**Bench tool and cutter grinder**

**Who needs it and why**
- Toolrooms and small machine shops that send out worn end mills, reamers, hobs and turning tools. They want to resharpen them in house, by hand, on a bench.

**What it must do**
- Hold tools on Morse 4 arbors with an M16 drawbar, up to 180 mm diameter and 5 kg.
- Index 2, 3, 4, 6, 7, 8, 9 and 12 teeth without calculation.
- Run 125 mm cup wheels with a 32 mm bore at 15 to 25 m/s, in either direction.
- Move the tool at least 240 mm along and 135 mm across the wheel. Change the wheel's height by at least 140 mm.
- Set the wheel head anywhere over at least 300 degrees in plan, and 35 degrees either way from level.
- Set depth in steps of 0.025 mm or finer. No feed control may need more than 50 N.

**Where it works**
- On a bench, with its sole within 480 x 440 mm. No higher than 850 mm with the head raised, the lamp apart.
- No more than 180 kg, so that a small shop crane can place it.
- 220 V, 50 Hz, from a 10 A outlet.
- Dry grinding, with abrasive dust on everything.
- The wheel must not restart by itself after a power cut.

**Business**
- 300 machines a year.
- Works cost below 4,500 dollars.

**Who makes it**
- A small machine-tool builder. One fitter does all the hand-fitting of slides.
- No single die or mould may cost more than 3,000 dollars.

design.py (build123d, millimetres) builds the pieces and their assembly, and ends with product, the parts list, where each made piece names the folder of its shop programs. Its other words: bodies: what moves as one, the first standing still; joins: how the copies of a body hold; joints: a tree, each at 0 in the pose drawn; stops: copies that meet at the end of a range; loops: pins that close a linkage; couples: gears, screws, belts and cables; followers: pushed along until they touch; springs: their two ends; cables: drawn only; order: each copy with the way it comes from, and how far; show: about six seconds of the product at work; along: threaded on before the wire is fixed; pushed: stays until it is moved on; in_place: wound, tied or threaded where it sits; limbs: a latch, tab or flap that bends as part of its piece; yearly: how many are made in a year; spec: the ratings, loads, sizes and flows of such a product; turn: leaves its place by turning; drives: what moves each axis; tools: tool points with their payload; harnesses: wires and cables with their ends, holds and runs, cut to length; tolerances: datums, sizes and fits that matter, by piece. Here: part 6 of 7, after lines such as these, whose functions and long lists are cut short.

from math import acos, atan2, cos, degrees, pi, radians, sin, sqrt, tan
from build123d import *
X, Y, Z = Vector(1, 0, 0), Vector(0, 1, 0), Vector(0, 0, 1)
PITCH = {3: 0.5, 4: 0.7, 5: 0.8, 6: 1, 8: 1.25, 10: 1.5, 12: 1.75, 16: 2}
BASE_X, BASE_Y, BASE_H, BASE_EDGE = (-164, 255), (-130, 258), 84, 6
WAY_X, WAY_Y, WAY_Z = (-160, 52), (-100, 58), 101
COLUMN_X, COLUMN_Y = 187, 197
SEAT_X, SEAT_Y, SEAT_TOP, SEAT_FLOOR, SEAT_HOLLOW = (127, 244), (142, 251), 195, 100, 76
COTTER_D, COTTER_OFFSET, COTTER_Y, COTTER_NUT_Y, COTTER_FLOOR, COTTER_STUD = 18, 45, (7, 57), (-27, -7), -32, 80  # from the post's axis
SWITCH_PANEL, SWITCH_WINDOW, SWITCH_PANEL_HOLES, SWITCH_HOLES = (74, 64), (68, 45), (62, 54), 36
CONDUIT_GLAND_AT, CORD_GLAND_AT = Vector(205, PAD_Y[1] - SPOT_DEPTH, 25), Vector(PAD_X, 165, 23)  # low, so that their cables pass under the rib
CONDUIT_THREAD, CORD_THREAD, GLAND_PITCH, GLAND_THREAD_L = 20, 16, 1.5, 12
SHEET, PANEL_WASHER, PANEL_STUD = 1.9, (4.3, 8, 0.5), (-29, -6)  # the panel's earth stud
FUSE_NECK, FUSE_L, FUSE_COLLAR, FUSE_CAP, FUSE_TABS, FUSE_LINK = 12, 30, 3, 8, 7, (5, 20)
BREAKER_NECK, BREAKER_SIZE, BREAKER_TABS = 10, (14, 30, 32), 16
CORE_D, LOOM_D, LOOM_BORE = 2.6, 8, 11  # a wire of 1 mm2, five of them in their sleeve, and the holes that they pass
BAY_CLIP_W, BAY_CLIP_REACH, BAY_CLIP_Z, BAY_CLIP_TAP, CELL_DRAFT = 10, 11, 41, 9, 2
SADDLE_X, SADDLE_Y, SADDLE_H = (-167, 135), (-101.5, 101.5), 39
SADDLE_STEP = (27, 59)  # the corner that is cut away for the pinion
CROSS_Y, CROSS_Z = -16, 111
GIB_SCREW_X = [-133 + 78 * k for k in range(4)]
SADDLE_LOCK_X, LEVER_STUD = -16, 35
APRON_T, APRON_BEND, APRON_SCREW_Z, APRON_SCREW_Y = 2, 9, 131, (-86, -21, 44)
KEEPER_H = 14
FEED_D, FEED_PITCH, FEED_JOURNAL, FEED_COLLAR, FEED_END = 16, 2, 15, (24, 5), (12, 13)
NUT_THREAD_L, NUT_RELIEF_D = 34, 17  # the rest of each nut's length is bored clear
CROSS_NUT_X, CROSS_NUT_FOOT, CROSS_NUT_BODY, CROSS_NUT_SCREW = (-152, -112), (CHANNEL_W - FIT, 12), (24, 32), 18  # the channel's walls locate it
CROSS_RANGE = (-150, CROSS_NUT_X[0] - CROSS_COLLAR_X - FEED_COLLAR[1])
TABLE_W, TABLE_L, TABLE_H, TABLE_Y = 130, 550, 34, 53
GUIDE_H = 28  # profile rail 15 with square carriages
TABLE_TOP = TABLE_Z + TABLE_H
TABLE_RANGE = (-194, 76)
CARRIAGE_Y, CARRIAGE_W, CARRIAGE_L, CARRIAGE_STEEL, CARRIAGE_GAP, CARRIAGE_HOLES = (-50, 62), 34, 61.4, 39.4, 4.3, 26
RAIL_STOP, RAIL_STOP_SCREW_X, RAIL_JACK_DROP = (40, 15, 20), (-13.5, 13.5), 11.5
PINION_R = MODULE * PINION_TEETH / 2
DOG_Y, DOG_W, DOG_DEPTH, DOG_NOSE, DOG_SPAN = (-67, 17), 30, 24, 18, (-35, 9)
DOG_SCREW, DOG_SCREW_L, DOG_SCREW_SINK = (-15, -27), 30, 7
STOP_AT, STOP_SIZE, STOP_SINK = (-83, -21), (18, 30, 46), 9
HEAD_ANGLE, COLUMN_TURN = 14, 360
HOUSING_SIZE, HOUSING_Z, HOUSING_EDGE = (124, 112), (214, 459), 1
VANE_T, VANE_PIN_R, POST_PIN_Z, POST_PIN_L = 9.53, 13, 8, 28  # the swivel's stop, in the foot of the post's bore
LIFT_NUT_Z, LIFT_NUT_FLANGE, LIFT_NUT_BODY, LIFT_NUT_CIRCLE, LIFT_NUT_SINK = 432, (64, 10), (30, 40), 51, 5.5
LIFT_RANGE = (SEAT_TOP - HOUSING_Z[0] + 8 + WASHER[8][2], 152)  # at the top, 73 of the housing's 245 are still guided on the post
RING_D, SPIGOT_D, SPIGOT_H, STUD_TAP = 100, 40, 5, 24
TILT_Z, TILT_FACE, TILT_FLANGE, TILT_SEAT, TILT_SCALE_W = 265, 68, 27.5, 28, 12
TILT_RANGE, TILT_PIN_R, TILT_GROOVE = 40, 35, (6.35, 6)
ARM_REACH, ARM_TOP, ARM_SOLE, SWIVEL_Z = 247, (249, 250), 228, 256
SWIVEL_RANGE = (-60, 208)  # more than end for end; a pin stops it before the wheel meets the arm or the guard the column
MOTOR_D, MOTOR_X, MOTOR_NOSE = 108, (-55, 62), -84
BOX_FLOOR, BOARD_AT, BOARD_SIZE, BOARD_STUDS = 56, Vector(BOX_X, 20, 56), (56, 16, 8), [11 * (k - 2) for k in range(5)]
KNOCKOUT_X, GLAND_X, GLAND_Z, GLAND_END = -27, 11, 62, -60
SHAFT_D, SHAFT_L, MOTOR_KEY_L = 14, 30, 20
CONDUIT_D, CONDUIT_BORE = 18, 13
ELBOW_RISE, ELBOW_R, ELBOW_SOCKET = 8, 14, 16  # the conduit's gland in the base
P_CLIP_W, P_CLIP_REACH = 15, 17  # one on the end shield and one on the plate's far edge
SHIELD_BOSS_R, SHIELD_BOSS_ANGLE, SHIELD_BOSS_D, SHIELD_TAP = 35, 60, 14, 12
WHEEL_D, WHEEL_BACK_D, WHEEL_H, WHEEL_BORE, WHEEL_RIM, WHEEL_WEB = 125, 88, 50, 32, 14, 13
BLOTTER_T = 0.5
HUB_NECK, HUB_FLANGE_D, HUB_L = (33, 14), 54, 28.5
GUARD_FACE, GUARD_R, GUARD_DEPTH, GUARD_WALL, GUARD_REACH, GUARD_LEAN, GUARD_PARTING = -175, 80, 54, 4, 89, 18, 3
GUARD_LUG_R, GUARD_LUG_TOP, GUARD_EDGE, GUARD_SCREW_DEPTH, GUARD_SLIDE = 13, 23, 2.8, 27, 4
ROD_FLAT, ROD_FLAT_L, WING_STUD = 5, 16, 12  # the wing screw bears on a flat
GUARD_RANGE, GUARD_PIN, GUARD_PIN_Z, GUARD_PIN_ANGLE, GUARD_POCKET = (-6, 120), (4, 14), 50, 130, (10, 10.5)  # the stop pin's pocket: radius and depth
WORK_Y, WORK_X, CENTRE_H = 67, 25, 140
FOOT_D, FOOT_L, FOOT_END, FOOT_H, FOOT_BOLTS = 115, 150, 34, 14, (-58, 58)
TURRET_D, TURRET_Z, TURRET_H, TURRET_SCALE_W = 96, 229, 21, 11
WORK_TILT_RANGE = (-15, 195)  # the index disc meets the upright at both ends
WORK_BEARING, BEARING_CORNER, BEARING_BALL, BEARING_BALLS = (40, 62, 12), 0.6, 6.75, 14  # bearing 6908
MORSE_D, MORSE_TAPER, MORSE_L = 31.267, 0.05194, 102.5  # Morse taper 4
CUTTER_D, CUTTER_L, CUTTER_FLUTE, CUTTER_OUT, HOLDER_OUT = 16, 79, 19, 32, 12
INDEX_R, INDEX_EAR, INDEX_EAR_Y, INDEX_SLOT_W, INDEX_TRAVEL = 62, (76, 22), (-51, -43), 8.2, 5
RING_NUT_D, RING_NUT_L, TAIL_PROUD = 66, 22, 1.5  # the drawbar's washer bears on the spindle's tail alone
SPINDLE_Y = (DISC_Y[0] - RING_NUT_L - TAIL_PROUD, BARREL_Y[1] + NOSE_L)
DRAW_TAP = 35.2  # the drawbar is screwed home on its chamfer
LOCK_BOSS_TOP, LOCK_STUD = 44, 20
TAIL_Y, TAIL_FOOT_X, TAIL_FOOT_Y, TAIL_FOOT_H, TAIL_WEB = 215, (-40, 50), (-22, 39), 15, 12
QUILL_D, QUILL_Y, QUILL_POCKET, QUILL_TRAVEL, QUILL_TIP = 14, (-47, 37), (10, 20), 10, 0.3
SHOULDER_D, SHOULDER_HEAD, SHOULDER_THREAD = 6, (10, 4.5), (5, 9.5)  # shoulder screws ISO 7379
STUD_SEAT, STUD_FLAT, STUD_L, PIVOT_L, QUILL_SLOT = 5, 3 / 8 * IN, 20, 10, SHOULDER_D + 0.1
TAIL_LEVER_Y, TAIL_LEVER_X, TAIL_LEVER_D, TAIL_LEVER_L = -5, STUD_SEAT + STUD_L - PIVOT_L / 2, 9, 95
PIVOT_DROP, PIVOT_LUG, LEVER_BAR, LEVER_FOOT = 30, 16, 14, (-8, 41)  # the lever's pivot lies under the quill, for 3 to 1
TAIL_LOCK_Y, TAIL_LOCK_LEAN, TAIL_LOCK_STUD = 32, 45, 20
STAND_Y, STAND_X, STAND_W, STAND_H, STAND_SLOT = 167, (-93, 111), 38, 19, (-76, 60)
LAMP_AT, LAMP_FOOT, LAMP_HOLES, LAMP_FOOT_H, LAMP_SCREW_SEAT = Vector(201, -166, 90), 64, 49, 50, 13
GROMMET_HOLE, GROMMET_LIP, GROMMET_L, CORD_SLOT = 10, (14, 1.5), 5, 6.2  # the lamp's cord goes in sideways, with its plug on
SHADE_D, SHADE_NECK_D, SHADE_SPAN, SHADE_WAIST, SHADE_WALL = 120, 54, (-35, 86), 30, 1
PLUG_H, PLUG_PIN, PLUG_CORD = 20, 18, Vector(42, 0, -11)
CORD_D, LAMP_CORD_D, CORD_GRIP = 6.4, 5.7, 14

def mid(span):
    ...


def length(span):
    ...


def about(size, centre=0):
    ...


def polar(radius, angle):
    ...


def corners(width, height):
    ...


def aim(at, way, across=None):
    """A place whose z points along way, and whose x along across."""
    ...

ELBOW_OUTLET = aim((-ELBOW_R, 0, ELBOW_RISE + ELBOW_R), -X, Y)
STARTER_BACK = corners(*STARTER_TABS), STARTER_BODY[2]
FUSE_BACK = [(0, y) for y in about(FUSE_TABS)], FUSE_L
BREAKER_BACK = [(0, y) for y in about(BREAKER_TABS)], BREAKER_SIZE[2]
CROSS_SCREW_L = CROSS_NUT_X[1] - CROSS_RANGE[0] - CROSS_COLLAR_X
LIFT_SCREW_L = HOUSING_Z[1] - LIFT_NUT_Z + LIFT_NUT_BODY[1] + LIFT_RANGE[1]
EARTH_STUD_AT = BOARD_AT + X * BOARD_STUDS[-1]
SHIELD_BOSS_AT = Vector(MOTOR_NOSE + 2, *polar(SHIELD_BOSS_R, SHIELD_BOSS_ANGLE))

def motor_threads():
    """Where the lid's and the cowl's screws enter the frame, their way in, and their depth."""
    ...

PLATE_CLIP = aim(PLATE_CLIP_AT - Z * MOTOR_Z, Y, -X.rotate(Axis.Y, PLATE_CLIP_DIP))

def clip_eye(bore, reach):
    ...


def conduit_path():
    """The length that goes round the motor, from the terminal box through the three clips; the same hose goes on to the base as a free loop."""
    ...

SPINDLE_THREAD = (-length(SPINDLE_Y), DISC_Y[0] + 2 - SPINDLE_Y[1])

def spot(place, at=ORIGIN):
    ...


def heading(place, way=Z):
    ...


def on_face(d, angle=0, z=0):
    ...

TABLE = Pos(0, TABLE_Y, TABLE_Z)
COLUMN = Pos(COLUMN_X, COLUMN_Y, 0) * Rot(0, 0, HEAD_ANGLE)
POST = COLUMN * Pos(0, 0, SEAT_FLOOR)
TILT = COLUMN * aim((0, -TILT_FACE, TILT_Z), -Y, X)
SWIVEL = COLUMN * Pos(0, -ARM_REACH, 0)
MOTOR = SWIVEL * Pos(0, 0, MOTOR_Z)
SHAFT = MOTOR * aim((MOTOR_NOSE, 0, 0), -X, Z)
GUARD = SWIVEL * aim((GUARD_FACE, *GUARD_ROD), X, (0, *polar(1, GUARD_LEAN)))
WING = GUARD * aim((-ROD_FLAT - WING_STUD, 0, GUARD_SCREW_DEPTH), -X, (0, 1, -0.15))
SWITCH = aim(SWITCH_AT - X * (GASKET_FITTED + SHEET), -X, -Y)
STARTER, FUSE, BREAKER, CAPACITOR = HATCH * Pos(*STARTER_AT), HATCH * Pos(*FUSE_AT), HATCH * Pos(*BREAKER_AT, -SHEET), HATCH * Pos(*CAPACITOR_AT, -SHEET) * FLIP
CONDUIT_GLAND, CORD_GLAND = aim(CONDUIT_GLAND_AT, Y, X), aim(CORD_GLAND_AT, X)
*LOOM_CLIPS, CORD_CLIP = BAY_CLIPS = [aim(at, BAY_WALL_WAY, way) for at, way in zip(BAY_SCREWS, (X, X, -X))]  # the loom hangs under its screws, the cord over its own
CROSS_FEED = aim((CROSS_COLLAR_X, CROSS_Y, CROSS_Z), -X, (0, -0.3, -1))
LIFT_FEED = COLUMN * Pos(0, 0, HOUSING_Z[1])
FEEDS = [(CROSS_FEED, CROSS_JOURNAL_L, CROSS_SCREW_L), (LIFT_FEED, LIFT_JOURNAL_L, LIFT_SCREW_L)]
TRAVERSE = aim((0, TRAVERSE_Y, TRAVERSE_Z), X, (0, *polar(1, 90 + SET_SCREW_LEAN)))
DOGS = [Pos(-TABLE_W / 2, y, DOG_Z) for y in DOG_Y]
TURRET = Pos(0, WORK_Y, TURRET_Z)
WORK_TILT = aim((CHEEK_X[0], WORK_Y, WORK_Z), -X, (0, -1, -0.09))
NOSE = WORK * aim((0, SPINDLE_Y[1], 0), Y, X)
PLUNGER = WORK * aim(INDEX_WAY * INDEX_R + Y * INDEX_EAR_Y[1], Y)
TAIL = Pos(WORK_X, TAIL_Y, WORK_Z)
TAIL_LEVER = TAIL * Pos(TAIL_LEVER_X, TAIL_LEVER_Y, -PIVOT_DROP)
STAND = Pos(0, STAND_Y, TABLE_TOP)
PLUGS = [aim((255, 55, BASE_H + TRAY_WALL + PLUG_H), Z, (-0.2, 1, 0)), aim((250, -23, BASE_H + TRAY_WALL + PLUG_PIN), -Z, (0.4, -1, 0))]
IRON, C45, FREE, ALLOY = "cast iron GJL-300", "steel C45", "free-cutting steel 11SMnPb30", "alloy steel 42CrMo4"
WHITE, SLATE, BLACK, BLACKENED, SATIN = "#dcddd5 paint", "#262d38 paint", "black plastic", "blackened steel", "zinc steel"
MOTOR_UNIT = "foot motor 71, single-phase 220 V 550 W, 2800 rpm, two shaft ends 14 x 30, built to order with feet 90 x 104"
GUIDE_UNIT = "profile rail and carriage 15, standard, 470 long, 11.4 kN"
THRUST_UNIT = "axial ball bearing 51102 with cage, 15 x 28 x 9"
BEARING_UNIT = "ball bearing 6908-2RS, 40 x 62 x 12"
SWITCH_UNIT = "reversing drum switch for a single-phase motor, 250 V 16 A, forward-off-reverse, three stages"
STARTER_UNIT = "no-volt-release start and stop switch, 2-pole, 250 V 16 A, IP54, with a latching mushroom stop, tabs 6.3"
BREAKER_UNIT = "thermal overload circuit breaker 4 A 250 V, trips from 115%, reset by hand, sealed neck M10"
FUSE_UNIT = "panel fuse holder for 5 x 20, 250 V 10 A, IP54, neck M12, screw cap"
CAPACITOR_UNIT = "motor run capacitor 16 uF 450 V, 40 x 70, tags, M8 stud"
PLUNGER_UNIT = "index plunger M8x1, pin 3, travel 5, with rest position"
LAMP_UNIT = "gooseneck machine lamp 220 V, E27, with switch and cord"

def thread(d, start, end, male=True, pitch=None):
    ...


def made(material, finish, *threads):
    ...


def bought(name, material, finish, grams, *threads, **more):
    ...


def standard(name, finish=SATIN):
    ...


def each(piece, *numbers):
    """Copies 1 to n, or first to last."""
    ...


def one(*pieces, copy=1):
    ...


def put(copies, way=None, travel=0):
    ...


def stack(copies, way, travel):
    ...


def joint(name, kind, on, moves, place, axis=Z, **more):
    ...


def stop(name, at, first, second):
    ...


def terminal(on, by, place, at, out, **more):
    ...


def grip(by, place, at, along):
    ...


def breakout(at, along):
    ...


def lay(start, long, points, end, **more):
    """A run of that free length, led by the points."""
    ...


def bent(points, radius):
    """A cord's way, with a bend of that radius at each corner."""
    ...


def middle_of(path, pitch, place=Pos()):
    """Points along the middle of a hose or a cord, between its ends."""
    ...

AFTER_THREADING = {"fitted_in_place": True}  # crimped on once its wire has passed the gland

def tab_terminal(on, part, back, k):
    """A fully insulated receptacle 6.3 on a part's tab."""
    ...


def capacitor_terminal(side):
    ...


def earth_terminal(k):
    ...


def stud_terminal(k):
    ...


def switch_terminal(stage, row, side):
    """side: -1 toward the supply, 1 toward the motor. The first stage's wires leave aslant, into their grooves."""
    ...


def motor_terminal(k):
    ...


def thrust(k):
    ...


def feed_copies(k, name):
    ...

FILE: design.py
def feed_steps(k, name, out):
    """A feed screw, its bearings, dial and handwheel go into their plate."""
    return [put(thrust(2 * k - 1), -out, 20), put(f"{name} screw-1", -out, 100), put(thrust(2 * k), out, 80), put(f"Feed shim-{k}", out, 80), put(f"Feed key-{k}", heading(FEEDS[k - 1][0], X), 15),
            *stack(one(f"{name} sleeve", f"{name} dial") + one("Dial spring", "Handwheel", "Dome nut", copy=k), out, 80)]


def pointer_steps(copy, place, d, first):
    return [put(copy, heading(place, X), 10), *[put(f"Drive rivet-{first + k}", heading(place * rivet), 10) for k, rivet in enumerate(on_face(d))]]


MADE = {
    "Base": made(IRON, SLATE),
    "Switch panel": made("steel DC01", WHITE),
    "Panel gasket": made("foam", "black rubber"),
    "Hatch cover": made("steel DC01", SLATE),
    "Hatch gasket": made("foam", "black rubber"),
    "Cross nut": made("bronze CuSn12", "bronze", thread(FEED_D, *[(x - length(CROSS_NUT_X) / 2, 0, 0) for x in (0, NUT_THREAD_L)], False, FEED_PITCH)),
    "Saddle": made(IRON, WHITE, *[thread(8, *[(x, SADDLE_Y[0] + depth, CROSS_Z - WAY_Z) for depth in (0, 26)], False) for x in GIB_SCREW_X]),
    "Gib": made(C45, "ground steel"),
    "Front plate": made(IRON, "steel"),
    "Cross pointer": made("aluminium 5052-H32", "aluminium"),
    "Way wiper": made("felt", "grey felt"),
    "Wiper plate": made("galvanised steel DX51D", SATIN),
    "Apron": made("rubber NBR", "black rubber"),
    "Apron keeper": made("steel DC01", "black paint"),
    "Centre stop": made(C45, "chrome"),
    "Cross screw": made(C45, "steel", thread(FEED_D, -FEED_COLLAR[1], -CROSS_SCREW_L, pitch=FEED_PITCH)),
    "Lift screw": made(C45, "steel", thread(FEED_D, -FEED_COLLAR[1], -LIFT_SCREW_L, pitch=FEED_PITCH)),
    "Cross sleeve": made(FREE, "steel"),
    "Lift sleeve": made(FREE, "steel"),
    "Cross dial": made(FREE, "satin chrome"),
    "Lift dial": made(FREE, "satin chrome"),
    "Stop washer": made(FREE, BLACKENED),
    "Lock pad": made("brass C360", "brass"),
    "Table": made(IRON, "ground steel"),
    "Rail stop": made(C45, BLACKENED, thread(10, *[(0, y, -RAIL_JACK_DROP) for y in about(RAIL_STOP[1])], False)),
    "Rack": made(C45, "steel"),
    "Skirt": made("stainless steel 304", "stainless steel"),
    "Traverse shaft": made(C45, "steel"),
    "Pinion": made(C45, "steel"),
    "Traverse collar": made(FREE, "chrome"),
    "Traverse knob": made(FREE, SATIN),
    "Dog": made(C45, "chrome"),
    "Dog nut": made(C45, BLACKENED),
    "Post": made(C45, "ground steel"),
    "Cotter": made("brass C360", "brass"),
    "Cotter nut": made("brass C360", "brass", thread(8, *COTTER_NUT_Y, False)),
    "Lift nut": made("bronze CuSn12", "bronze", thread(FEED_D, -LIFT_NUT_BODY[1], NUT_THREAD_L - LIFT_NUT_BODY[1], False, FEED_PITCH)),
    "Column housing": made(IRON, WHITE, thread(12, *[(0, depth - TILT_FACE - SPIGOT_H, TILT_Z - HOUSING_Z[0]) for depth in (0, STUD_TAP)], False)),
    "Post key": made(C45, BLACKENED),
    "Column cap": made(IRON, WHITE),
    "Head pointer": made("aluminium 5052-H32", "aluminium"),
    "Motor arm": made(IRON, WHITE),
    "Tilt scale": made("aluminium 5052-H32", "aluminium"),
    "Motor plate": made(IRON, WHITE),
    "Swivel scale": made("aluminium 5052-H32", "aluminium"),
    "Rear cover": made("steel DC01", "#dfdfd2 paint"),
    "Wheel hub": made(C45, BLACKENED),
    "Wheel flange": made(C45, BLACKENED),
    "Guard bracket": made("structural steel S355", WHITE),
    "Guard rod": made(C45, BLACKENED),
    "Wheel guard": made("aluminium A356", "#f4540f paint"),
    "Workhead foot": made(IRON, WHITE, thread(12, *[TURRET_Z - TABLE_TOP + SPIGOT_H - depth for depth in (0, STUD_TAP)], False)),
    "Workhead swivel scale": made("aluminium 5052-H32", "aluminium"),
    "Workhead upright": made(IRON, WHITE),
    "Workhead pointer": made("aluminium 5052-H32", "aluminium"),
    "Workhead housing": made(IRON, WHITE),
    "Workhead tilt scale": made("aluminium 5052-H32", "aluminium"),
    "Work spindle": made(ALLOY, "ground steel", thread(WORK_BEARING[0], *SPINDLE_THREAD, pitch=1.5)),
    "Bearing spacer": made(C45, "steel"),
    "Cutter holder": made(ALLOY, "ground steel", thread(16, -MORSE_L, DRAW_TAP - MORSE_L, False)),
    "Index hub": made(C45, BLACKENED),
    "Index disc": made(C45, BLACKENED),
    "Ring nut": made(C45, BLACKENED, thread(WORK_BEARING[0], 0, RING_NUT_L, False, 1.5)),
    "Thread pad": made("brass C360", "brass"),
    "Drawbar washer": made(FREE, SATIN),
    "Tailstock": made(IRON, WHITE),
    "Quill": made(ALLOY, "ground steel", thread(SHOULDER_THREAD[0], *[(x, 0, TAIL_LEVER_Y - QUILL_Y[0]) for x in (-QUILL_D / 2, STUD_SEAT)], False)),
    "Quill spring": made("spring steel", "steel"),
    "Quill lever": made(FREE, "chrome"),
    "Dresser stand": made(IRON, WHITE),
    "Lamp bracket": made("steel DC01", "black paint"),
    "Stop vane": made("structural steel S355", BLACKENED),
}

BOUGHT = {
    "Motor case": bought(MOTOR_UNIT, "aluminium", WHITE, 6300, *[thread(4, list(at), list(at + way * depth), False) for at, way, depth in motor_threads()],
                         thread(4, list(EARTH_STUD_AT), list(EARTH_STUD_AT - Z * 8), False), thread(6, list(SHIELD_BOSS_AT), list(SHIELD_BOSS_AT + X * SHIELD_TAP), False)),
    "Terminal lid": bought(MOTOR_UNIT, "aluminium", WHITE, 90),
    "Terminal board": bought(MOTOR_UNIT, "bakelite", BLACK, 12),
    "Terminal studs": bought(MOTOR_UNIT, "brass", "brass", 15, thread(4, *[(BOARD_STUDS[-1], 0, z) for z in (0, -6)])),
    "Rating plate": bought(MOTOR_UNIT, "aluminium", "#4a2c22 paint", 3),
    "Motor cowl": bought(MOTOR_UNIT, "mild steel", WHITE, 260),
    "Motor shaft": bought(MOTOR_UNIT, C45, "steel", 1900, thread(5, SHAFT_L, SHAFT_L - 13, False)),
    "Rail": bought(GUIDE_UNIT, "bearing steel", "ground steel", 680),
    "Carriage": bought(GUIDE_UNIT, "bearing steel", "ground steel", 180, *[thread(4, (*at, -GUIDE_H), (*at, 5 - GUIDE_H), False) for at in corners(CARRIAGE_HOLES, CARRIAGE_HOLES)]),
    "Thrust shaft washer": bought(THRUST_UNIT, "bearing steel 100Cr6", "ground steel", 15),
    "Thrust housing washer": bought(THRUST_UNIT, "bearing steel 100Cr6", "ground steel", 9),
    "Bearing outer ring": bought(BEARING_UNIT, "bearing steel 100Cr6", "ground steel", 75),
    "Bearing inner ring": bought(BEARING_UNIT, "bearing steel 100Cr6", "ground steel", 40),
    "Feed shim": bought("shim ring 15 x 21 x 0.5, steel, DIN 988", "steel", "steel", 0.7),
    "Post wiper": bought("rod wiper 80 x 90 x 7, NBR in a steel case", "rubber NBR", "black rubber", 12),
    "Traverse bush": bought("sintered bronze bush 12 x 16 x 20", "sintered bronze", "bronze", 12),
    "Switch body": bought(SWITCH_UNIT, "PA6", BLACK, 100, *[thread(4, (*at, -SHEET), (*at, -SHEET - 12), False) for at in corners(SWITCH_HOLES, SWITCH_HOLES)]),
    "Switch plate": bought(SWITCH_UNIT, "ABS", "grey plastic", 9),
    "Switch knob": bought(SWITCH_UNIT, "PA6", BLACK, 8),
    "Switch terminals": bought(SWITCH_UNIT, "zinc steel", SATIN, 16),
    "Starter": bought(STARTER_UNIT, "PA6", "#e3b505 plastic", 85),
    "Starter tabs": bought(STARTER_UNIT, "tinned brass", "tinned", 1.4),
    "Start button": bought(STARTER_UNIT, "PA6", "green plastic", 1),
    "Stop button": bought(STARTER_UNIT, "PA6", "#d8231c plastic", 8),
    "Fuse holder": bought(FUSE_UNIT, "bakelite", BLACK, 5, thread(FUSE_NECK, 0, -10, pitch=1), thread(8, FUSE_COLLAR, FUSE_COLLAR - FUSE_CAP - 1, False, 1)),
    "Fuse holder tabs": bought(FUSE_UNIT, "tinned brass", "tinned", 0.7),
    "Fuse holder nut": bought("panel nut M12 x 1", "PA6", BLACK, 0.3, thread(FUSE_NECK, 0, 2.5, False, 1)),
    "Fuse cap": bought("screw cap of the panel fuse holder, M8 x 1", "bakelite", BLACK, 1.5, thread(8, 0, -FUSE_CAP, pitch=1)),
    "Fuse": bought("ceramic fuse 5 x 20, T 10 A, 250 V, 1500 A breaking", "alumina", "white plastic", 1),
    "Breaker": bought(BREAKER_UNIT, "bakelite", BLACK, 20, thread(BREAKER_NECK, 0, 9, pitch=1)),
    "Breaker nut": bought("panel nut M10 x 1", "brass", "chrome", 1.4, thread(BREAKER_NECK, 0, 2.5, False, 1)),
    "Breaker tabs": bought(BREAKER_UNIT, "tinned brass", "tinned", 0.7),
    "Capacitor case": bought(CAPACITOR_UNIT, "PP", "white plastic", 101, thread(8, 0, -10)),
    "Capacitor tags": bought(CAPACITOR_UNIT, "tinned brass", "tinned", 3),
    "Earth lug": bought("crimp ring terminal M5, bare, 0.5-1.5 mm2", "copper, tinned", "tinned", 0.5),
    "Panel earth lug": bought("crimp ring terminal M4, bare, 0.5-1.5 mm2", "copper, tinned", "tinned", 0.5),
    "Earth washer": bought("serrated lock washer DIN6798 A 5.3", "spring steel", SATIN, 0.3),
    **dict.fromkeys(("Panel washer", "Cover washer"), bought("serrated earthing lock washer DIN6798 A 4.3", "spring steel", SATIN, 0.15)),
    "Plunger body": bought(PLUNGER_UNIT, "steel", BLACKENED, 14, thread(8, 0, -16, pitch=1)),
    "Plunger pin": bought(PLUNGER_UNIT, "steel", BLACKENED, 7),
    "Lamp foot": bought(LAMP_UNIT, "ABS", "#2a2b2e plastic", 110),
    "Gooseneck": bought(LAMP_UNIT, "spring steel", BLACK, 380),
    "Lamp shade": bought(LAMP_UNIT, "steel", "black paint", 150, inside="white paint"),
    "Lamp holder": bought(LAMP_UNIT, "PBT-GF30", "white plastic", 40, thread(27, SHADE_SPAN[0] + SHADE_WALL + 30, SHADE_SPAN[0] + SHADE_WALL + 55, False, 3.63)),
    "Lamp switch": bought(LAMP_UNIT, "brass", "chrome", 6),
    "Lamp button": bought(LAMP_UNIT, "ABS", BLACK, 0.3),
    "Bulb": bought("lamp bulb T50 E27, LED 5 W, 220 V", "PC", "white plastic", 30, thread(27, 0, 27, pitch=3.63)),
    "Cup wheel": bought("flaring cup wheel 125 x 50 x 32, white aluminium oxide, 35 m/s", "alumina", "#f1eeea plastic", 560),
    "Hub washer": bought("extra large washer ISO7094 5.5 x 18 x 2", "steel", SATIN, 3.6),
    "Flange washer": bought("ribbed lock washer for cap screws M4, 4.3 x 7 x 0.5", "spring steel", SATIN, 0.1),
    "Blotter": bought("wheel blotter 32 x 58 x 0.5", "card", "white plastic", 1),
    "Handwheel": bought("disc handwheel 100, bore 12 with keyway, folding handle", "bakelite", BLACK, 220),
    "Warning plate": bought("engraved warning plate 80 x 30 x 0.76, adhesive back: keep off until the wheel stands still, with the coasting time", "aluminium", "#e3b505 paint", 5),
    "Dial spring": bought("wave washer 26.4 x 31.6, free height 3, 50 N at 1.5", "spring steel", "steel", 1),
    "Ball lever": bought("adjustable clamping lever M8 x 35, ball end, lever 60 mm", "zinc", "chrome", 74, thread(8, 0, -LEVER_STUD)),
    "Column lever": bought("adjustable clamping lever M8 x 20, ball end, lever 60 mm", "zinc", "chrome", 68, thread(8, 0, -20)),
    "Cotter lever": bought("adjustable clamping lever M8 x 80, ball end, lever 60 mm", "zinc", "chrome", 90, thread(8, 0, -COTTER_STUD)),
    "Clamp lever": bought("adjustable clamping lever M12 x 50, lever 83 mm", "zinc", "black paint", 170, thread(12, 0, -50)),
    "Star knob": bought("star knob 38, M8 x 20", "bakelite", BLACK, 26, thread(8, 0, -LOCK_STUD)),
    "Wing screw": bought("wing screw M6 x 12, plastic wing 34", "PA6", BLACK, 8, thread(6, 0, -WING_STUD)),
    "Quill lock screw": bought("wing screw M6 x 20, plastic wing 34", "PA6", BLACK, 9, thread(6, 0, -TAIL_LOCK_STUD)),
    "Quill stud": bought("shoulder screw 6 x 20, M5, ISO 7379, 12.9", "steel", BLACKENED, 8, thread(5, 0, -SHOULDER_THREAD[1])),
    **{name: bought("shoulder screw 6 x 10, M5, ISO 7379, 12.9", "steel", BLACKENED, 6, thread(5, 0, -SHOULDER_THREAD[1])) for name in ("Lever pivot", "Vane pivot")},
    "Eye bolt": bought("eye bolt DIN580 M10, 230 kg, steel C15E, zinc-plated", "forged steel C15E", SATIN, 93, thread(10, 0, -17)),
    "Tee bolt": bought("T-slot bolt M10 x 45 for slot 14", "steel", BLACKENED, 50, thread(10, 15, 45)),
    "End mill": bought("end mill 16 x 19 x 79, four flutes, high-speed steel", "tool steel O1", "ground steel", 112, prop=True),
    "Diamond": bought("single-point diamond dresser, shank 10", "steel", "steel", 25),
    "Oiler": bought("press-in ball oiler 8 x 10", "brass", "brass", 3),
    "Drive rivet": bought("drive rivet ISO8746 2 x 5", "brass", "brass", 0.2),
    "Feed key": bought("parallel key DIN6885 A 4 x 4 x 25, steel C45", C45, "steel", 3),
    "Motor key": bought("parallel key DIN6885 A 5 x 5 x 20, steel C45", C45, "steel", 4),
    "Index key": bought("parallel key DIN6885 A 6 x 6 x 14, steel C45", C45, "steel", 4),
    "Lever cap": bought("dipped end cap 9 x 16", "PVC", "#d8231c plastic", 1),
    "Conduit": bought("corrugated conduit hose 18, wall 0.4", "PA6", BLACK, 90, flexible=True),
    "Conduit clip": bought("two-hole saddle clip 18", "steel", SATIN, 5),
    "P clip": bought("P-clip DIN3016 18 mm, band 15 wide, plain steel, M6", "steel", SATIN, 12),
    "Loom clip": bought("P-clip 8 mm, band 10 wide, nylon, M4", "PA6", BLACK, 0.7),
    "Cord clip": bought("P-clip 6.4 mm, band 10 wide, nylon, M4", "PA6", BLACK, 0.6),
    "Conduit gland": bought("conduit gland M20 for hose 18, 90 degree elbow on a turning nipple", "PA6", BLACK, 18, thread(CONDUIT_THREAD, 0, -GLAND_THREAD_L, pitch=GLAND_PITCH)),
    "Cord gland": bought("cable gland M16 for 5 to 10", "PA6", BLACK, 8, thread(CORD_THREAD, 0, -GLAND_THREAD_L, pitch=GLAND_PITCH)),
    "Cord bush": bought("split strain relief bush for hole 10, round cord 5.7", "PA6", BLACK, 0.5),
    "Plug": bought("moulded mains plug, three flat pins, 250 V 10 A", "PVC", BLACK, 45),
    "Tray": bought("tool tray 246 x 142 x 47 with handle", "PP", BLACK, 170),

    **{name: standard(size, BLACKENED) for name, size in {
        "Cross nut screw": "ISO4762 M6x25", "Gib screw": "ISO4026 M8x40", "Front plate screw": "ISO4762 M8x20", "Stop washer screw": "ISO4762 M6x12",
        "Rail screw": "ISO4762 M4x20", "Carriage screw": "ISO4762 M4x16", "Rail stop screw": "ISO4762 M4x25", "Rail jack screw": "ISO4026 M10x25",
        "Rack screw": "ISO4762 M4x16", "Skirt screw": "ISO10642 M3x8", "Set screw": "ISO4026 M6x8", "Lift nut screw": "ISO4762 M5x16",
        "Post key screw": "ISO4762 M5x16", "Lift stop screw": "ISO4762 M8x16", "Cap screw": "ISO4762 M6x20", "Hub screw": "ISO4762 M5x12",
        "Bracket screw": "ISO4762 M12x25", "Disc screw": "ISO10642 M4x16", "Ring nut screw": "ISO4026 M8x10", "Holder screw": "ISO4026 M6x8",
        "Gallery plug": "ISO4026 M6x8", "Post keeper screw": "ISO4026 M8x12", "Key jack screw": "ISO4026 M5x8", "Shield clip screw": "ISO4762 M6x12", "Plate clip screw": "ISO4762 M6x12",
        "Post stop pin": "ISO2338 6x28", "Seat stop pin": "ISO2338 6x16",
        "Lamp screw": "ISO4762 M4x20", "Lamp nut": "ISO4032 M4"}.items()},
    **{name: standard(size) for name, size in {
        "Switch screw": "ISO7045 M4x16", "Panel screw": "ISO7045 M4x12", "Gib nut": "ISO4032 M8", "Front plate dowel": "ISO2338 6x24",
        "Apron screw": "ISO7045 M4x12", "Centre stop screw": "ISO4762 M8x50", "Dome nut": "DIN1587 M12", "Rail jack nut": "ISO4032 M10",
        "Dog screw": "ISO4762 M6x30", "Lift stop washer": "ISO7089 M8", "Tilt stop pin": "ISO2338 6x16", "Swivel stop pin": "ISO2338 6x16", "Guard stop pin": "ISO2338 4x14",
        "Tilt stud": "ROD M12x60", "Clamp washer": "ISO7089 M12", "Tilt nut": "ISO4032 M12", "Motor washer": "ISO7089 M6",
        "Motor bolt": "ISO4762 M6x25", "Motor nut": "ISO4032 M6", "Rear cover screw": "ISO7045 M4x30", "Lid screw": "ISO7045 M4x12", "Clip screw": "ISO7045 M5x10", "Flange screw": "ISO4762 M4x16",
        "Guard washer": "ISO7089 M12", "Rod nut": "ISO4035 M12", "Tee bolt washer": "ISO7089 M10", "Tee bolt nut": "ISO4032 M10",
        "Workhead stud": "ROD M12x50", "Drawbar": "ROD M16x100", "Drawbar nut": "ISO4035 M16", "Plunger nut": "ISO4035 M8x1",
        "Lamp bracket screw": "ISO4762 M5x12", "Wiper screw": "ISO7045 M4x12",
        "Switchgear screw": "ISO7045 M4x16", "Switchgear nut": "ISO4032 M4", "Capacitor nut": "ISO4032 M8", "Earth screw": "ISO7045 M5x10", "Earth stud": "ISO7045 M4x12", "Earth nut": "ISO4032 M4",
        "Bay clip screw": "ISO7045 M4x10"}.items()},
}

PEAK_TORQUE, PAYLOAD = 3.4, 5  # N m and kg, both estimates
GRINDING_FORCE = 60  # N, square to the wheel: twice what 550 W give at its rim
FEED_RATIO, TRAVERSE_RATIO = FEED_PITCH / 360, radians(PINION_R)
DOG_TIP = DOG_SCREW_L + DOG_SCREW_SINK - DOG_W / 2
DOG_GAPS = [STOP_AT[1] + side * (STOP_SIZE[1] / 2 + DOG_TIP) - y for side, y in zip((-1, 1), DOG_Y)]
DOGS_OUT = {"near dog": DOG_GAPS[0] - TABLE_RANGE[1], "far dog": DOG_GAPS[1] - TABLE_RANGE[0]}
TABLE_FREE = {"cross wheel": -70 / FEED_RATIO, **DOGS_OUT}
TABLE_ENDS = about(TABLE_L, TABLE_Y)
STAND_GAP = STAND_Y - STAND_W / 2 - WORK_Y - FOOT_L / 2
SADDLE_OUT = {"cross wheel": CROSS_RANGE[0] / FEED_RATIO}
HEAD_UP = {"lift wheel": LIFT_RANGE[1] / FEED_RATIO}
LEVER_SWING, WING_EASED = degrees(atan2(QUILL_TRAVEL, PIVOT_DROP)), {"wing screw": 720}
LAMP_ASIDE = {"lamp": 45}
INTO_TRAY = [[0, 0, 50], [120, 0, 0]]
SPARK = COLUMN_X + MOTOR_NOSE - HUB_L - BLOTTER_T - WHEEL_H - SPINDLE_Y[1] - CUTTER_OUT - 0.4  # the cross feed at which the end teeth meet the wheel
BACK, ALONG = Vector(heading(COLUMN, X)), Vector(heading(COLUMN, Y))  # toward the motor's rear, and from the motor to the column

# Threads that turn or shake, and studs, go in with a medium thread locker
LOCKED_THREADS = [one("Hub screw", "Motor shaft"), one("Tilt stud", "Column housing"), one("Workhead stud", "Workhead foot"), *zip(each("Motor nut", 4), each("Motor bolt", 4)),
                  one("Gallery plug", "Saddle"), one("Post keeper screw", "Base"), one("Shield clip screw", "Motor case"), one("Plate clip screw", "Motor plate"), one("Vane pivot", "Base"),
                  *zip(each("Stop washer screw", 2), one("Cross screw", "Lift screw")), *zip(each("Set screw", 3), one("Pinion", "Traverse collar", "Traverse knob"))]

MOTOR_AMPS, MAIN_AMPS, AUXILIARY_AMPS, LAMP_AMPS = 3.9, 3.2, 1.7, 0.03  # the windings' shares are estimates


def wire(net, start, end, colour, amps=0):
    """H05V2-K: fine-stranded, 300/500 V, for 90 C."""
    return [net, f"{start}.1", f"{end}.1", f"1.0 mm2 flex {colour}", amps]


def mains_cores(amps):
    return [["L", "L", "L", "brown", amps], ["N", "N", "N", "blue", amps], ["PE", "PE", "PE", "green-yellow", 0]]


# The two links are pushed on at the bench, with the cover's gear
COVER_LINKS = {
    "name": "Cover links", "after": "Capacitor nut-1",
    "ends": {"fuse out": tab_terminal("Fuse holder tabs-1", FUSE, FUSE_BACK, 0), "breaker in": tab_terminal("Breaker tabs-1", BREAKER, BREAKER_BACK, 1),
             "breaker out": tab_terminal("Breaker tabs-1", BREAKER, BREAKER_BACK, 0), "starter L in": tab_terminal("Starter tabs-1", STARTER, STARTER_BACK, 0)},
    "runs": [lay("fuse out", 55, [(13, 186, 46)], "breaker in"), lay("breaker out", 90, [(12, 190, 31), (-27, 186, 33)], "starter L in")],
    "wires": [wire("L1", "fuse out", "breaker in", "brown", MOTOR_AMPS), wire("L2", "breaker out", "starter L in", "brown", MOTOR_AMPS)],
}

# The conduit's free loop falls behind the tray, and its slack lies in one turn beside the column
LOOP_L = 1100
LOOP_WAY = [(306, 63, 179), (302, 70, 115), (300, 110, 45), (300, 220, 10), (290, 390, 10), (220, 480, 10), (110, 470, 10), (65, 380, 12), (105, 295, 22)]
ELBOW_WAY = [spot(CONDUIT_GLAND, Vector(-ELBOW_R, 0, ELBOW_RISE) + Z.rotate(Axis.Y, angle) * ELBOW_R) for angle in range(0, 91, 30)]
# The tails' lengths: the cover comes 110 out of the base and the switch 80, both wired
MOTOR_TAILS = {"motor Z1": 65, "motor Z2": 55, "motor U1": 50, "motor U2": 45, "motor PE": 60}
COVER_TAILS = {"starter L out": 70, "starter N out": 70, "capacitor C": 90, "capacitor Z1": 105, "cover stud": 140}
SWITCH_TAILS = {"switch L": 40, "switch N": 40, "switch U1": 65, "switch U2": 65, "switch C": 40, "switch Z2": 40, "panel stud": 110}
MOTOR_LOOM = {
    "name": "Motor loom", "after": "Earth lug-1",
    "ends": {
        **{name: motor_terminal(k) for k, name in enumerate(MOTOR_TAILS)},
        "switch L": switch_terminal(2, 0, -1), "switch N": switch_terminal(2, 1, -1), "switch U1": switch_terminal(0, 0, 1), "switch U2": switch_terminal(0, 1, 1),
        "switch C": switch_terminal(2, 1, 1), "switch Z2": switch_terminal(2, 0, 1),
        "starter L out": tab_terminal("Starter tabs-1", STARTER, STARTER_BACK, 2), "starter N out": tab_terminal("Starter tabs-1", STARTER, STARTER_BACK, 3),
        "capacitor C": capacitor_terminal(1), "capacitor Z1": capacitor_terminal(-1),
        "panel stud": stud_terminal(1), "cover stud": stud_terminal(2), "motor earth": earth_terminal(1), "cover earth": earth_terminal(2), "panel earth": earth_terminal(3)},
    "holds": {
        "box": breakout(spot(MOTOR, (GLAND_X, -30, GLAND_Z)), -ALONG),
        "motor clip": grip("P clip-1", MOTOR * PLATE_CLIP, clip_eye(CONDUIT_D, P_CLIP_REACH) - X, -X),
        "gland": grip("Conduit gland-1", CONDUIT_GLAND * ELBOW_OUTLET, Z * ELBOW_SOCKET / 2, -Z),
        "sleeve": breakout(CONDUIT_GLAND_AT - Y * 25, -Y),
        **{name: grip(f"Loom clip-{k + 1}", LOOM_CLIPS[k], clip_eye(LOOM_D, BAY_CLIP_REACH), -X) for k, name in enumerate(("rear clip", "front clip"))},
        "fork": breakout((46, 138, 29), -X), "earths": breakout((90, 205, 26), Y), "cover": breakout((-20, 172, 22), Y), "switch": breakout((-88, 186, 38), Y)},
    "runs": [
        *[lay(name, long, [], "box") for name, long in MOTOR_TAILS.items()],
        lay("box", 825, middle_of(conduit_path(), 9, MOTOR), "motor clip", **{"in": "Conduit-1"}),
        lay("motor clip", LOOP_L, LOOP_WAY, "gland", cover=f"conduit {CONDUIT_BORE}"),
        lay("gland", 63, ELBOW_WAY, "sleeve"),
        lay("sleeve", 175, [(195, 195, 18), (150, 150, 17), (112, 139, 22)], "rear clip", cover="sleeve"),
        lay("rear clip", 40, [], "fork", cover="sleeve"),
        lay("fork", 107, [], "front clip", cover="ties"),
        lay("fork", 125, [(33, 150, 20), (52, 162, 16), (88, 180, 17)], "earths", cover="ties"),
        *[lay("earths", 60, [], f"{name} earth") for name in ("motor", "cover", "panel")],
        lay("fork", 130, [(20, 147, 18), (-25, 147, 17), (-38, 158, 18)], "cover", cover="ties"),
        *[lay("cover", long, [], name) for name, long in COVER_TAILS.items()],
        lay("front clip", 130, [(-105, 140, 26), (-115, 145, 44), (-95, 152, 52), (-86, 170, 44)], "switch", cover="ties"),
        *[lay("switch", long, [], name) for name, long in SWITCH_TAILS.items()]],
    "wires": [
        wire("L3", "starter L out", "switch L", "black", MOTOR_AMPS), wire("N1", "starter N out", "switch N", "blue", MOTOR_AMPS),
        wire("U1", "switch U1", "motor U1", "brown", MAIN_AMPS), wire("U2", "switch U2", "motor U2", "violet", MAIN_AMPS),
        wire("C", "switch C", "capacitor C", "red", AUXILIARY_AMPS), wire("Z1", "capacitor Z1", "motor Z1", "grey", AUXILIARY_AMPS), wire("Z2", "switch Z2", "motor Z2", "white", AUXILIARY_AMPS),
        *[wire("PE", f"{name} earth", far, "green-yellow") for name, far in (("motor", "motor PE"), ("cover", "cover stud"), ("panel", "panel stud"))]],
}

# Both cords lie as they are delivered: the machine's is coiled in the far end of the tray, and the lamp's hangs in a tied hank
CORD_BEND = 3.6  # diameters
COIL_CORNERS, COIL_TURNS, COIL_Z, COIL_RISE = [(162, 121), (162, 73), (247, 73), (247, 121)], 5, 100.5, 7
COIL = [(*COIL_CORNERS[k % 4], COIL_Z + COIL_RISE * k / 4) for k in range(4 * COIL_TURNS)]
CORD_ARCH = [(158, 123, 142), (158, 70, 144), (222, 80, 150), (268, 104, 174), (319, 110, 154), (296, 60, 138), (246, 77, 142), (268, 150, 140)]
CORD_DROP = [CORD_GLAND_AT + (55, 0, z) for z in (80, 0)]
CORD_PATH = bent([spot(PLUGS[0], PLUG_CORD + X * out) for out in (0, 25)] + COIL + CORD_ARCH + CORD_DROP + [spot(CORD_GLAND, Z * CORD_GRIP)], CORD_BEND * CORD_D)
SUPPLY_CORD = {
    "name": "Supply cord", "after": "Earth lug-4",
    "ends": {"plug": terminal("Plug-1", "mould", PLUGS[0], PLUG_CORD, X),
             "jacket": {"by": "strip", **breakout(spot(CORD_CLIP, clip_eye(CORD_D, BAY_CLIP_REACH) + X * 20), -X)},
             "fuse in": tab_terminal("Fuse holder tabs-1", FUSE, FUSE_BACK, 1) | AFTER_THREADING,
             "starter N in": tab_terminal("Starter tabs-1", STARTER, STARTER_BACK, 1) | AFTER_THREADING,
             "main earth": earth_terminal(4) | AFTER_THREADING},
    "holds": {"gland": grip("Cord gland-1", CORD_GLAND, Z * CORD_GRIP, -Z), "clip": grip("Cord clip-1", CORD_CLIP, clip_eye(CORD_D, BAY_CLIP_REACH), X), "pair": breakout((-25, 168, 54), X + Y)},
    "runs": [
        lay("plug", round(CORD_PATH.length), middle_of(CORD_PATH, 9), "gland", **{"in": "Tray-1"}),
        lay("gland", 248, [(190, 165, 26), (112, 163, 20), (85, 150, 34), (58, 139, 49)], "clip"), lay("clip", 20, [], "jacket"),
        lay("jacket", 130, [(-45, 139, 54), (-62, 150, 55), (-45, 160, 55)], "pair", cover="ties"), lay("pair", 60, [], "fuse in"), lay("pair", 55, [], "starter N in"),
        lay("jacket", 210, [(-6, 147, 57), (12, 158, 60), (70, 160, 61), (88, 200, 58)], "main earth")],  # the longest core, so the last to be pulled tight
    "cables": [{"kind": "3x1.0 cord", "d": CORD_D, "from": "plug", "to": "jacket", "cores": mains_cores(MOTOR_AMPS)}],
    "wires": [[net, f"jacket.{net}", f"{end}.1", f"1.0 mm2 flex {colour}", amps] for (net, *_, colour, amps), end in zip(mains_cores(MOTOR_AMPS), ("fuse in", "starter N in", "main earth"))],
}

LAMP_HANK = [(273, -158, 61), (284, -147, 80), (285, -158, 154), (324, -104, 128), (285, -143, 80), (226, -152, 12), (281, -179, 5), (285, -154, 80), (304, -164, 149), (337, -118, 120), (296, -146, 77),
             (237, -170, 16), (293, -184, -6), (297, -150, 80), (323, -163, 143), (352, -110, 104), (290, -142, 76), (230, -177, 24), (291, -191, 4), (290, -148, 83), (296, -127, 128), (280, -100, 140)]
LAMP_LEAD = LAMP_AT + Z * GROMMET_LIP[1]
HANK_PATH = bent([LAMP_LEAD, LAMP_LEAD - Z * 27, *LAMP_HANK, *[spot(PLUGS[1], PLUG_CORD + X * out) for out in (16, 0)]], CORD_BEND * LAMP_CORD_D)
HANK_TIE, HANK_TIE_R = aim((290, -148, 78), (3, 2, 7)), 11.5
TWIST_TIE = {"d": 1.5, "finish": BLACK, "through": [["frame", spot(HANK_TIE, (*polar(HANK_TIE_R, 90 * k), k * 0.4)), heading(HANK_TIE, Vector(*polar(1, 90 * k + 90)))] for k in range(9)]}
# The lamp comes wired from its foot, through its gooseneck, to its holder; the bush is shut on the cord right under the foot
LAMP_CORD = {
    "name": "Lamp cord", "after": "Lamp foot-1",
    "ends": {"lamp": terminal("Lamp foot-1", "lead", Pos(), LAMP_LEAD, -Z), "plug": terminal("Plug-2", "mould", PLUGS[1], PLUG_CORD, X)},
    "runs": [lay("lamp", round(HANK_PATH.length), middle_of(HANK_PATH, 9), "plug", dressed=True)],
    "cables": [{"kind": "3x0.75 cord", "d": LAMP_CORD_D, "from": "plug", "to": "lamp", "cores": mains_cores(LAMP_AMPS)}],
}

product = {
    "name": "Universal tool and cutter grinder",
    "yearly": 300,
    "pieces": {**{name: {"folder": name.lower().replace(" ", "_"), **piece} for name, piece in MADE.items()}, **BOUGHT},
    # Levers, knobs and lock screws are drawn tight and count with what carries them. So do the dials, which slip on their sleeves,
    # and what is set in a slot: the guard's bracket and rod, and the index plunger
    "bodies": {
        "frame": ["Base-1"],
        "switch knob": ["Switch knob-1"],
        "saddle": one("Saddle", "Gib", "Lock pad", "Ball lever", "Front plate", "Cross pointer", "Way wiper", "Wiper plate", "Apron", "Apron keeper", "Centre stop", "Centre stop screw", "Gallery plug")
        + each("Wiper screw", 2) + each("Gib screw", 4) + each("Gib nut", 4) + each("Oiler", 3) + each("Front plate screw", 2) + each("Front plate dowel", 2) + each("Apron screw", 3)
        + each("Thrust housing washer", 2) + each("Carriage", 4) + each("Carriage screw", 16) + each("Traverse bush", 2) + each("Drive rivet", 2),
        "cross screw": feed_copies(1, "Cross"),
        "traverse": one("Traverse shaft", "Pinion", "Traverse collar", "Traverse knob") + each("Set screw", 3),
        "table": one("Table", "Rack") + each("Rail", 2) + each("Rail screw", 16)
        + each("Rail stop", 2) + each("Rail stop screw", 4) + each("Rail jack screw", 2) + each("Rail jack nut", 2) + each("Rack screw", 5) + each("Skirt", 2) + each("Skirt screw", 12),
        "workhead foot": one("Workhead foot", "Workhead swivel scale", "Workhead stud") + one("Clamp washer", "Dome nut", copy=3) + each("Tee bolt", 2) + each("Tee bolt washer", 2) + each("Tee bolt nut", 2),
        "near dog": one("Dog", "Dog nut", "Dog screw") + ["Ball lever-2"],
        "far dog": one("Dog", "Dog nut", "Dog screw", copy=2) + ["Ball lever-3"],
        "post": one("Post", "Post stop pin", "Lift nut") + each("Lift nut screw", 4),
        "stop vane": ["Stop vane-1"],
        "column": one("Column housing", "Post wiper", "Post key", "Lift stop washer", "Lift stop screw", "Column cap", "Head pointer", "Tilt stop pin", "Tilt stud", "Clamp washer", "Tilt nut")
        + ["Lock pad-3", "Column lever-1"] + each("Oiler", 4, 5) + each("Post key screw", 2) + each("Key jack screw", 2) + each("Cap screw", 4) + each("Thrust housing washer", 3, 4) + each("Drive rivet", 3, 4),
        "lift screw": feed_copies(2, "Lift"),
        "arm": one("Motor arm", "Tilt scale", "Swivel stop pin") + each("Head pointer", 2, 3) + each("Drive rivet", 5, 8),
        "motor": one("Motor plate", "Swivel scale", "Clamp lever", "Motor case", "Terminal board", "Terminal studs", "Terminal lid", "Rating plate", "Motor cowl", "Rear cover", "Conduit", "Conduit clip", "Guard bracket", "Bracket screw", "Guard rod")
        + ["Clamp washer-2", "Guard stop pin-1", "Shield clip screw-1", "Plate clip screw-1"] + each("P clip", 2) + each("Motor washer", 4) + each("Motor nut", 4) + each("Motor bolt", 4) + each("Cover washer", 4) + each("Rear cover screw", 4) + each("Lid screw", 4)
        + each("Drive rivet", 11, 12) + each("Clip screw", 2) + each("Guard washer", 3) + each("Rod nut", 2),
        "wheel": one("Motor shaft", "Motor key", "Wheel hub", "Hub washer", "Hub screw", "Cup wheel", "Wheel flange") + each("Blotter", 2) + each("Flange washer", 3) + each("Flange screw", 3),
        "guard": one("Wheel guard", "Warning plate"),
        "wing screw": ["Wing screw-1"],
        "upright": one("Workhead upright", "Workhead pointer") + each("Drive rivet", 9, 10),
        "workhead": one("Workhead housing", "Workhead tilt scale", "Star knob", "Plunger body", "Plunger nut") + ["Clamp washer-4", "Clamp lever-2", "Lock pad-4"] + each("Bearing outer ring", 2),
        "work spindle": one("Work spindle", "Bearing spacer", "Cutter holder", "Holder screw", "Index key", "Index hub", "Index disc", "Ring nut", "Thread pad", "Ring nut screw", "Drawbar", "Drawbar washer", "Drawbar nut")
        + each("Bearing inner ring", 2) + each("Disc screw", 3),
        "work": ["End mill-1"],
        "index pin": ["Plunger pin-1"],
        "dresser": one("Dresser stand", "Diamond") + ["Set screw-4"] + one("Tee bolt", "Tee bolt washer", "Tee bolt nut", copy=3),
        "tailstock": one("Tailstock", "Quill spring", "Quill lock screw", "Lever pivot") + one("Tee bolt", "Tee bolt washer", "Tee bolt nut", copy=4),
        "quill": one("Quill", "Quill stud"),
        "quill lever": one("Quill lever", "Lever cap"),
        "lamp": one("Gooseneck", "Lamp shade", "Lamp holder", "Lamp switch", "Lamp button", "Bulb"),
    },
    "joins": [
        *[[copy, "Saddle-1", "press"] for copy in each("Oiler", 3) + each("Traverse bush", 2) + each("Front plate dowel", 2)],
        *[[f"Drive rivet-{2 * k + n}", host, "press"] for k, host in enumerate(one("Front plate", "Column cap", "Motor arm", "Motor arm", "Workhead upright", "Motor case")) for n in (1, 2)],
        ["Bearing inner ring-2", "Work spindle-1", "press"],
        *[[copy, screw, "press"] for screw, first in (("Cross screw-1", 1), ("Lift screw-1", 3)) for copy in each("Thrust shaft washer", first, first + 1)],
        *[[copy, "Column housing-1", "press"] for copy in ("Tilt stop pin-1", "Post wiper-1", "Oiler-4")],
        ["Oiler-5", "Column cap-1", "press"],
        ["Post stop pin-1", "Post-1", "press"],
        ["Seat stop pin-1", "Base-1", "press"],
        ["Swivel stop pin-1", "Motor arm-1", "press"],
        ["Guard stop pin-1", "Guard rod-1", "press"],
        ["Lever cap-1", "Quill lever-1", "press"],
        *[[*pair, "glue"] for pair in LOCKED_THREADS],  # a thread locker, which hand tools undo
        ["Tilt scale-1", "Motor arm-1", "glue"],
        ["Warning plate-1", "Wheel guard-1", "glue"],
        ["Swivel scale-1", "Motor plate-1", "glue"],
        ["Workhead swivel scale-1", "Workhead foot-1", "glue"],
        ["Workhead tilt scale-1", "Workhead housing-1", "glue"],
        *[[copy, "Conduit-1", "clamp"] for copy in ["Conduit clip-1"] + each("P clip", 2)],
        ["Tray-1", "Base-1", "rests"],
        *[[copy, "Tray-1", "rests"] for copy in each("Plug", 2)],
    ],
    "joints": [
        joint("switch", "hinge", "frame", "switch knob", SWITCH, -Z, range=[-60, 60], holds_by=one("Switch body", "Switch knob")),
        joint("cross", "slide", "frame", "saddle", Pos(mid(WAY_X), CROSS_Y, WAY_Z), X, range=CROSS_RANGE, holds_by=one("Gib", "Base")),
        joint("cross wheel", "hinge", "saddle", "cross screw", CROSS_FEED, -Z, range=[v / FEED_RATIO for v in CROSS_RANGE]),
        joint("table", "slide", "saddle", "table", TABLE, Y, range=TABLE_RANGE, after=TABLE_FREE),
        joint("traverse knob", "hinge", "saddle", "traverse", TRAVERSE, -Z, range=[v / TRAVERSE_RATIO for v in TABLE_RANGE], after=TABLE_FREE),
        joint("near dog", "slide", "table", "near dog", DOGS[0], Y, range=[TABLE_ENDS[0] - DOG_Y[0], DOG_GAPS[0]], comes_out=True, holds_by=["Dog nut-1", "Table-1"]),
        joint("far dog", "slide", "table", "far dog", DOGS[1], Y, range=[DOG_GAPS[1], TABLE_ENDS[1] - DOG_Y[1]], comes_out=True, holds_by=["Dog nut-2", "Table-1"]),
        joint("column swivel", "hinge", "frame", "post", COLUMN * Pos(0, 0, SEAT_TOP), range=about(COLUMN_TURN), holds_by=one("Cotter", "Post"),
              after={**LAMP_ASIDE, **SADDLE_OUT, **HEAD_UP, **DOGS_OUT, "traverse knob": TABLE_RANGE[0] / TRAVERSE_RATIO}),
        joint("stop vane", "hinge", "frame", "stop vane", POST * Pos(0, 0, VANE_T / 2), range=about(COLUMN_TURN / 2)),
        joint("lift", "slide", "post", "column", COLUMN * Pos(0, 0, mid(HOUSING_Z)), range=LIFT_RANGE),
        joint("lift wheel", "hinge", "column", "lift screw", LIFT_FEED, range=[v / FEED_RATIO for v in LIFT_RANGE], after=LAMP_ASIDE),
        joint("head tilt", "hinge", "column", "arm", TILT, range=[-TILT_RANGE, TILT_RANGE], holds_by=one("Motor arm", "Column housing"), after={**LAMP_ASIDE, **SADDLE_OUT, **HEAD_UP}),
        joint("motor swivel", "hinge", "arm", "motor", SWIVEL * Pos(0, 0, SWIVEL_Z), range=SWIVEL_RANGE, holds_by=one("Motor plate", "Motor arm"), after={**LAMP_ASIDE, **SADDLE_OUT}),
        joint("wheel spindle", "hinge", "motor", "wheel", SHAFT),
        joint("guard", "turn-slide", "motor", "guard", GUARD, range={"slide": [-GUARD_DEPTH, GUARD_SLIDE], "turn": GUARD_RANGE}, comes_out=True, holds_by=one("Wing screw", "Guard rod"), after=WING_EASED),
        joint("wing screw", "screw", "guard", "wing screw", WING, pitch=PITCH[6], range=[0, 360 * (GUARD_LUG_R - ROD_FLAT + 1) / PITCH[6]], comes_out=True),
        joint("workhead foot", "slide", "table", "workhead foot", Pos(0, WORK_Y, TABLE_TOP), Y, range=[TABLE_ENDS[0] - WORK_Y, STAND_GAP], comes_out=True, holds_by=one("Workhead foot", "Table"), after=SADDLE_OUT),
        joint("workhead swivel", "hinge", "workhead foot", "upright", TURRET, holds_by=one("Workhead upright", "Workhead foot"), after={**SADDLE_OUT, "tailstock": 70, "dresser": 60}),
        joint("workhead tilt", "hinge", "upright", "workhead", WORK_TILT, range=WORK_TILT_RANGE, holds_by=one("Workhead housing", "Workhead upright"), after={**SADDLE_OUT, "tailstock": 70, "dresser": 60}),
        joint("index pin", "slide", "workhead", "index pin", PLUNGER, range=[0, INDEX_TRAVEL], holds_by=one("Plunger body", "Plunger pin")),
        joint("work spindle", "hinge", "workhead", "work spindle", NOSE, holds_by=["Lock pad-4", "Bearing spacer-1"], after={"index pin": INDEX_TRAVEL}),
        joint("work", "slide", "work spindle", "work", NOSE, range=[0, CUTTER_L - CUTTER_OUT + HOLDER_OUT], comes_out=True, holds_by=one("Holder screw", "End mill"), after={"tailstock": 70}),
        joint("tailstock", "slide", "table", "tailstock", Pos(0, TAIL_Y, TABLE_TOP), Y, range=[STAND_Y + STAND_W / 2 - TAIL_Y - TAIL_FOOT_Y[0], TABLE_ENDS[1] - TAIL_Y], comes_out=True, holds_by=one("Tailstock", "Table")),
        # The stand also slides across the table and turns on its bolt
        joint("dresser", "slide", "table", "dresser", STAND, Y, range=[-STAND_GAP, 100], comes_out=True, holds_by=one("Dresser stand", "Table"), after={**SADDLE_OUT, "tailstock": 100}),
        joint("quill", "slide", "tailstock", "quill", TAIL, Y, range=[0, QUILL_TRAVEL]),
        joint("quill lever", "hinge", "tailstock", "quill lever", TAIL_LEVER, -X, range=[0, LEVER_SWING]),
        # The gooseneck bends all along its length, and every way
        joint("lamp", "hinge", "frame", "lamp", Pos(LAMP_AT + Z * LAMP_FOOT_H), X, range=[0, LAMP_ASIDE["lamp"]], flexes="Gooseneck-1", holds_by=one("Gooseneck", "Lamp foot")),
    ],
    "loops": [{"between": ["quill lever", "quill"], "at": spot(TAIL_LEVER, Z * PIVOT_DROP), "axis": list(X), "type": "slot", "along": list(Z)}],
    "stops": [
        stop("cross", CROSS_RANGE[0], "Stop washer-1", "Cross nut-1"),
        stop("cross", CROSS_RANGE[1], "Cross screw-1", "Cross nut-1"),
        stop("lift", LIFT_RANGE[0], "Lift stop screw-1", "Base-1"),
        stop("lift", LIFT_RANGE[1], "Stop washer-2", "Lift nut-1"),
        # These are the dogs at their widest setting; without them the rail stops end the travel
        stop("table", TABLE_RANGE[0], "Dog screw-2", "Centre stop-1"),
        stop("table", TABLE_RANGE[1], "Dog screw-1", "Centre stop-1"),
        stop("near dog", DOG_GAPS[0], "Dog screw-1", "Centre stop-1"),
        stop("far dog", DOG_GAPS[1], "Dog screw-2", "Centre stop-1"),
        *[stop("stop vane", at, "Stop vane-1", "Seat stop pin-1") for at in about(COLUMN_TURN / 2)],  # and with it the column swivel, whose pin pushes it
        *[stop("head tilt", side * TILT_RANGE, "Motor arm-1", "Tilt stop pin-1") for side in (-1, 1)],
        *[stop("motor swivel", at, "Motor plate-1", "Swivel stop pin-1") for at in SWIVEL_RANGE],
        *[stop("guard.turn", at, "Wheel guard-1", "Guard stop pin-1") for at in GUARD_RANGE],
        stop("guard.slide", GUARD_SLIDE, "Wheel guard-1", "Guard rod-1"),
        *[stop(name, at, "Quill stud-1", "Tailstock-1") for name, end in (("quill", QUILL_TRAVEL), ("quill lever", LEVER_SWING)) for at in (0, end)],
        *[stop("index pin", at, "Plunger pin-1", "Plunger body-1") for at in (0, INDEX_TRAVEL)],
    ],
    "couples": [
        {"follows": "cross", "drive": "cross wheel", "ratio": FEED_RATIO, "between": one("Cross nut", "Cross screw")},
        {"follows": "lift", "drive": "lift wheel", "ratio": FEED_RATIO, "between": one("Lift nut", "Lift screw")},
        {"follows": "table", "drive": "traverse knob", "ratio": TRAVERSE_RATIO, "between": one("Rack", "Pinion")},
    ],
    "limbs": [{"name": "apron", "of": "Apron-1", "box": [[-1, SADDLE_Y[0] - 1, BASE_H - APRON_SCREW_Z], [20, SADDLE_STEP[1] + 1, -KEEPER_H / 2]],
               "at": [SADDLE_X[1] + APRON_T, CROSS_Y, APRON_SCREW_Z - KEEPER_H / 2], "axis": [0, -1, 0], "range": [0, 90]}],
    "followers": [{"joint": "apron", "between": ["apron", "Base-1"], "toward": -1}, {"joint": "stop vane", "between": one("Stop vane", "Post stop pin"), "pushed": True}],
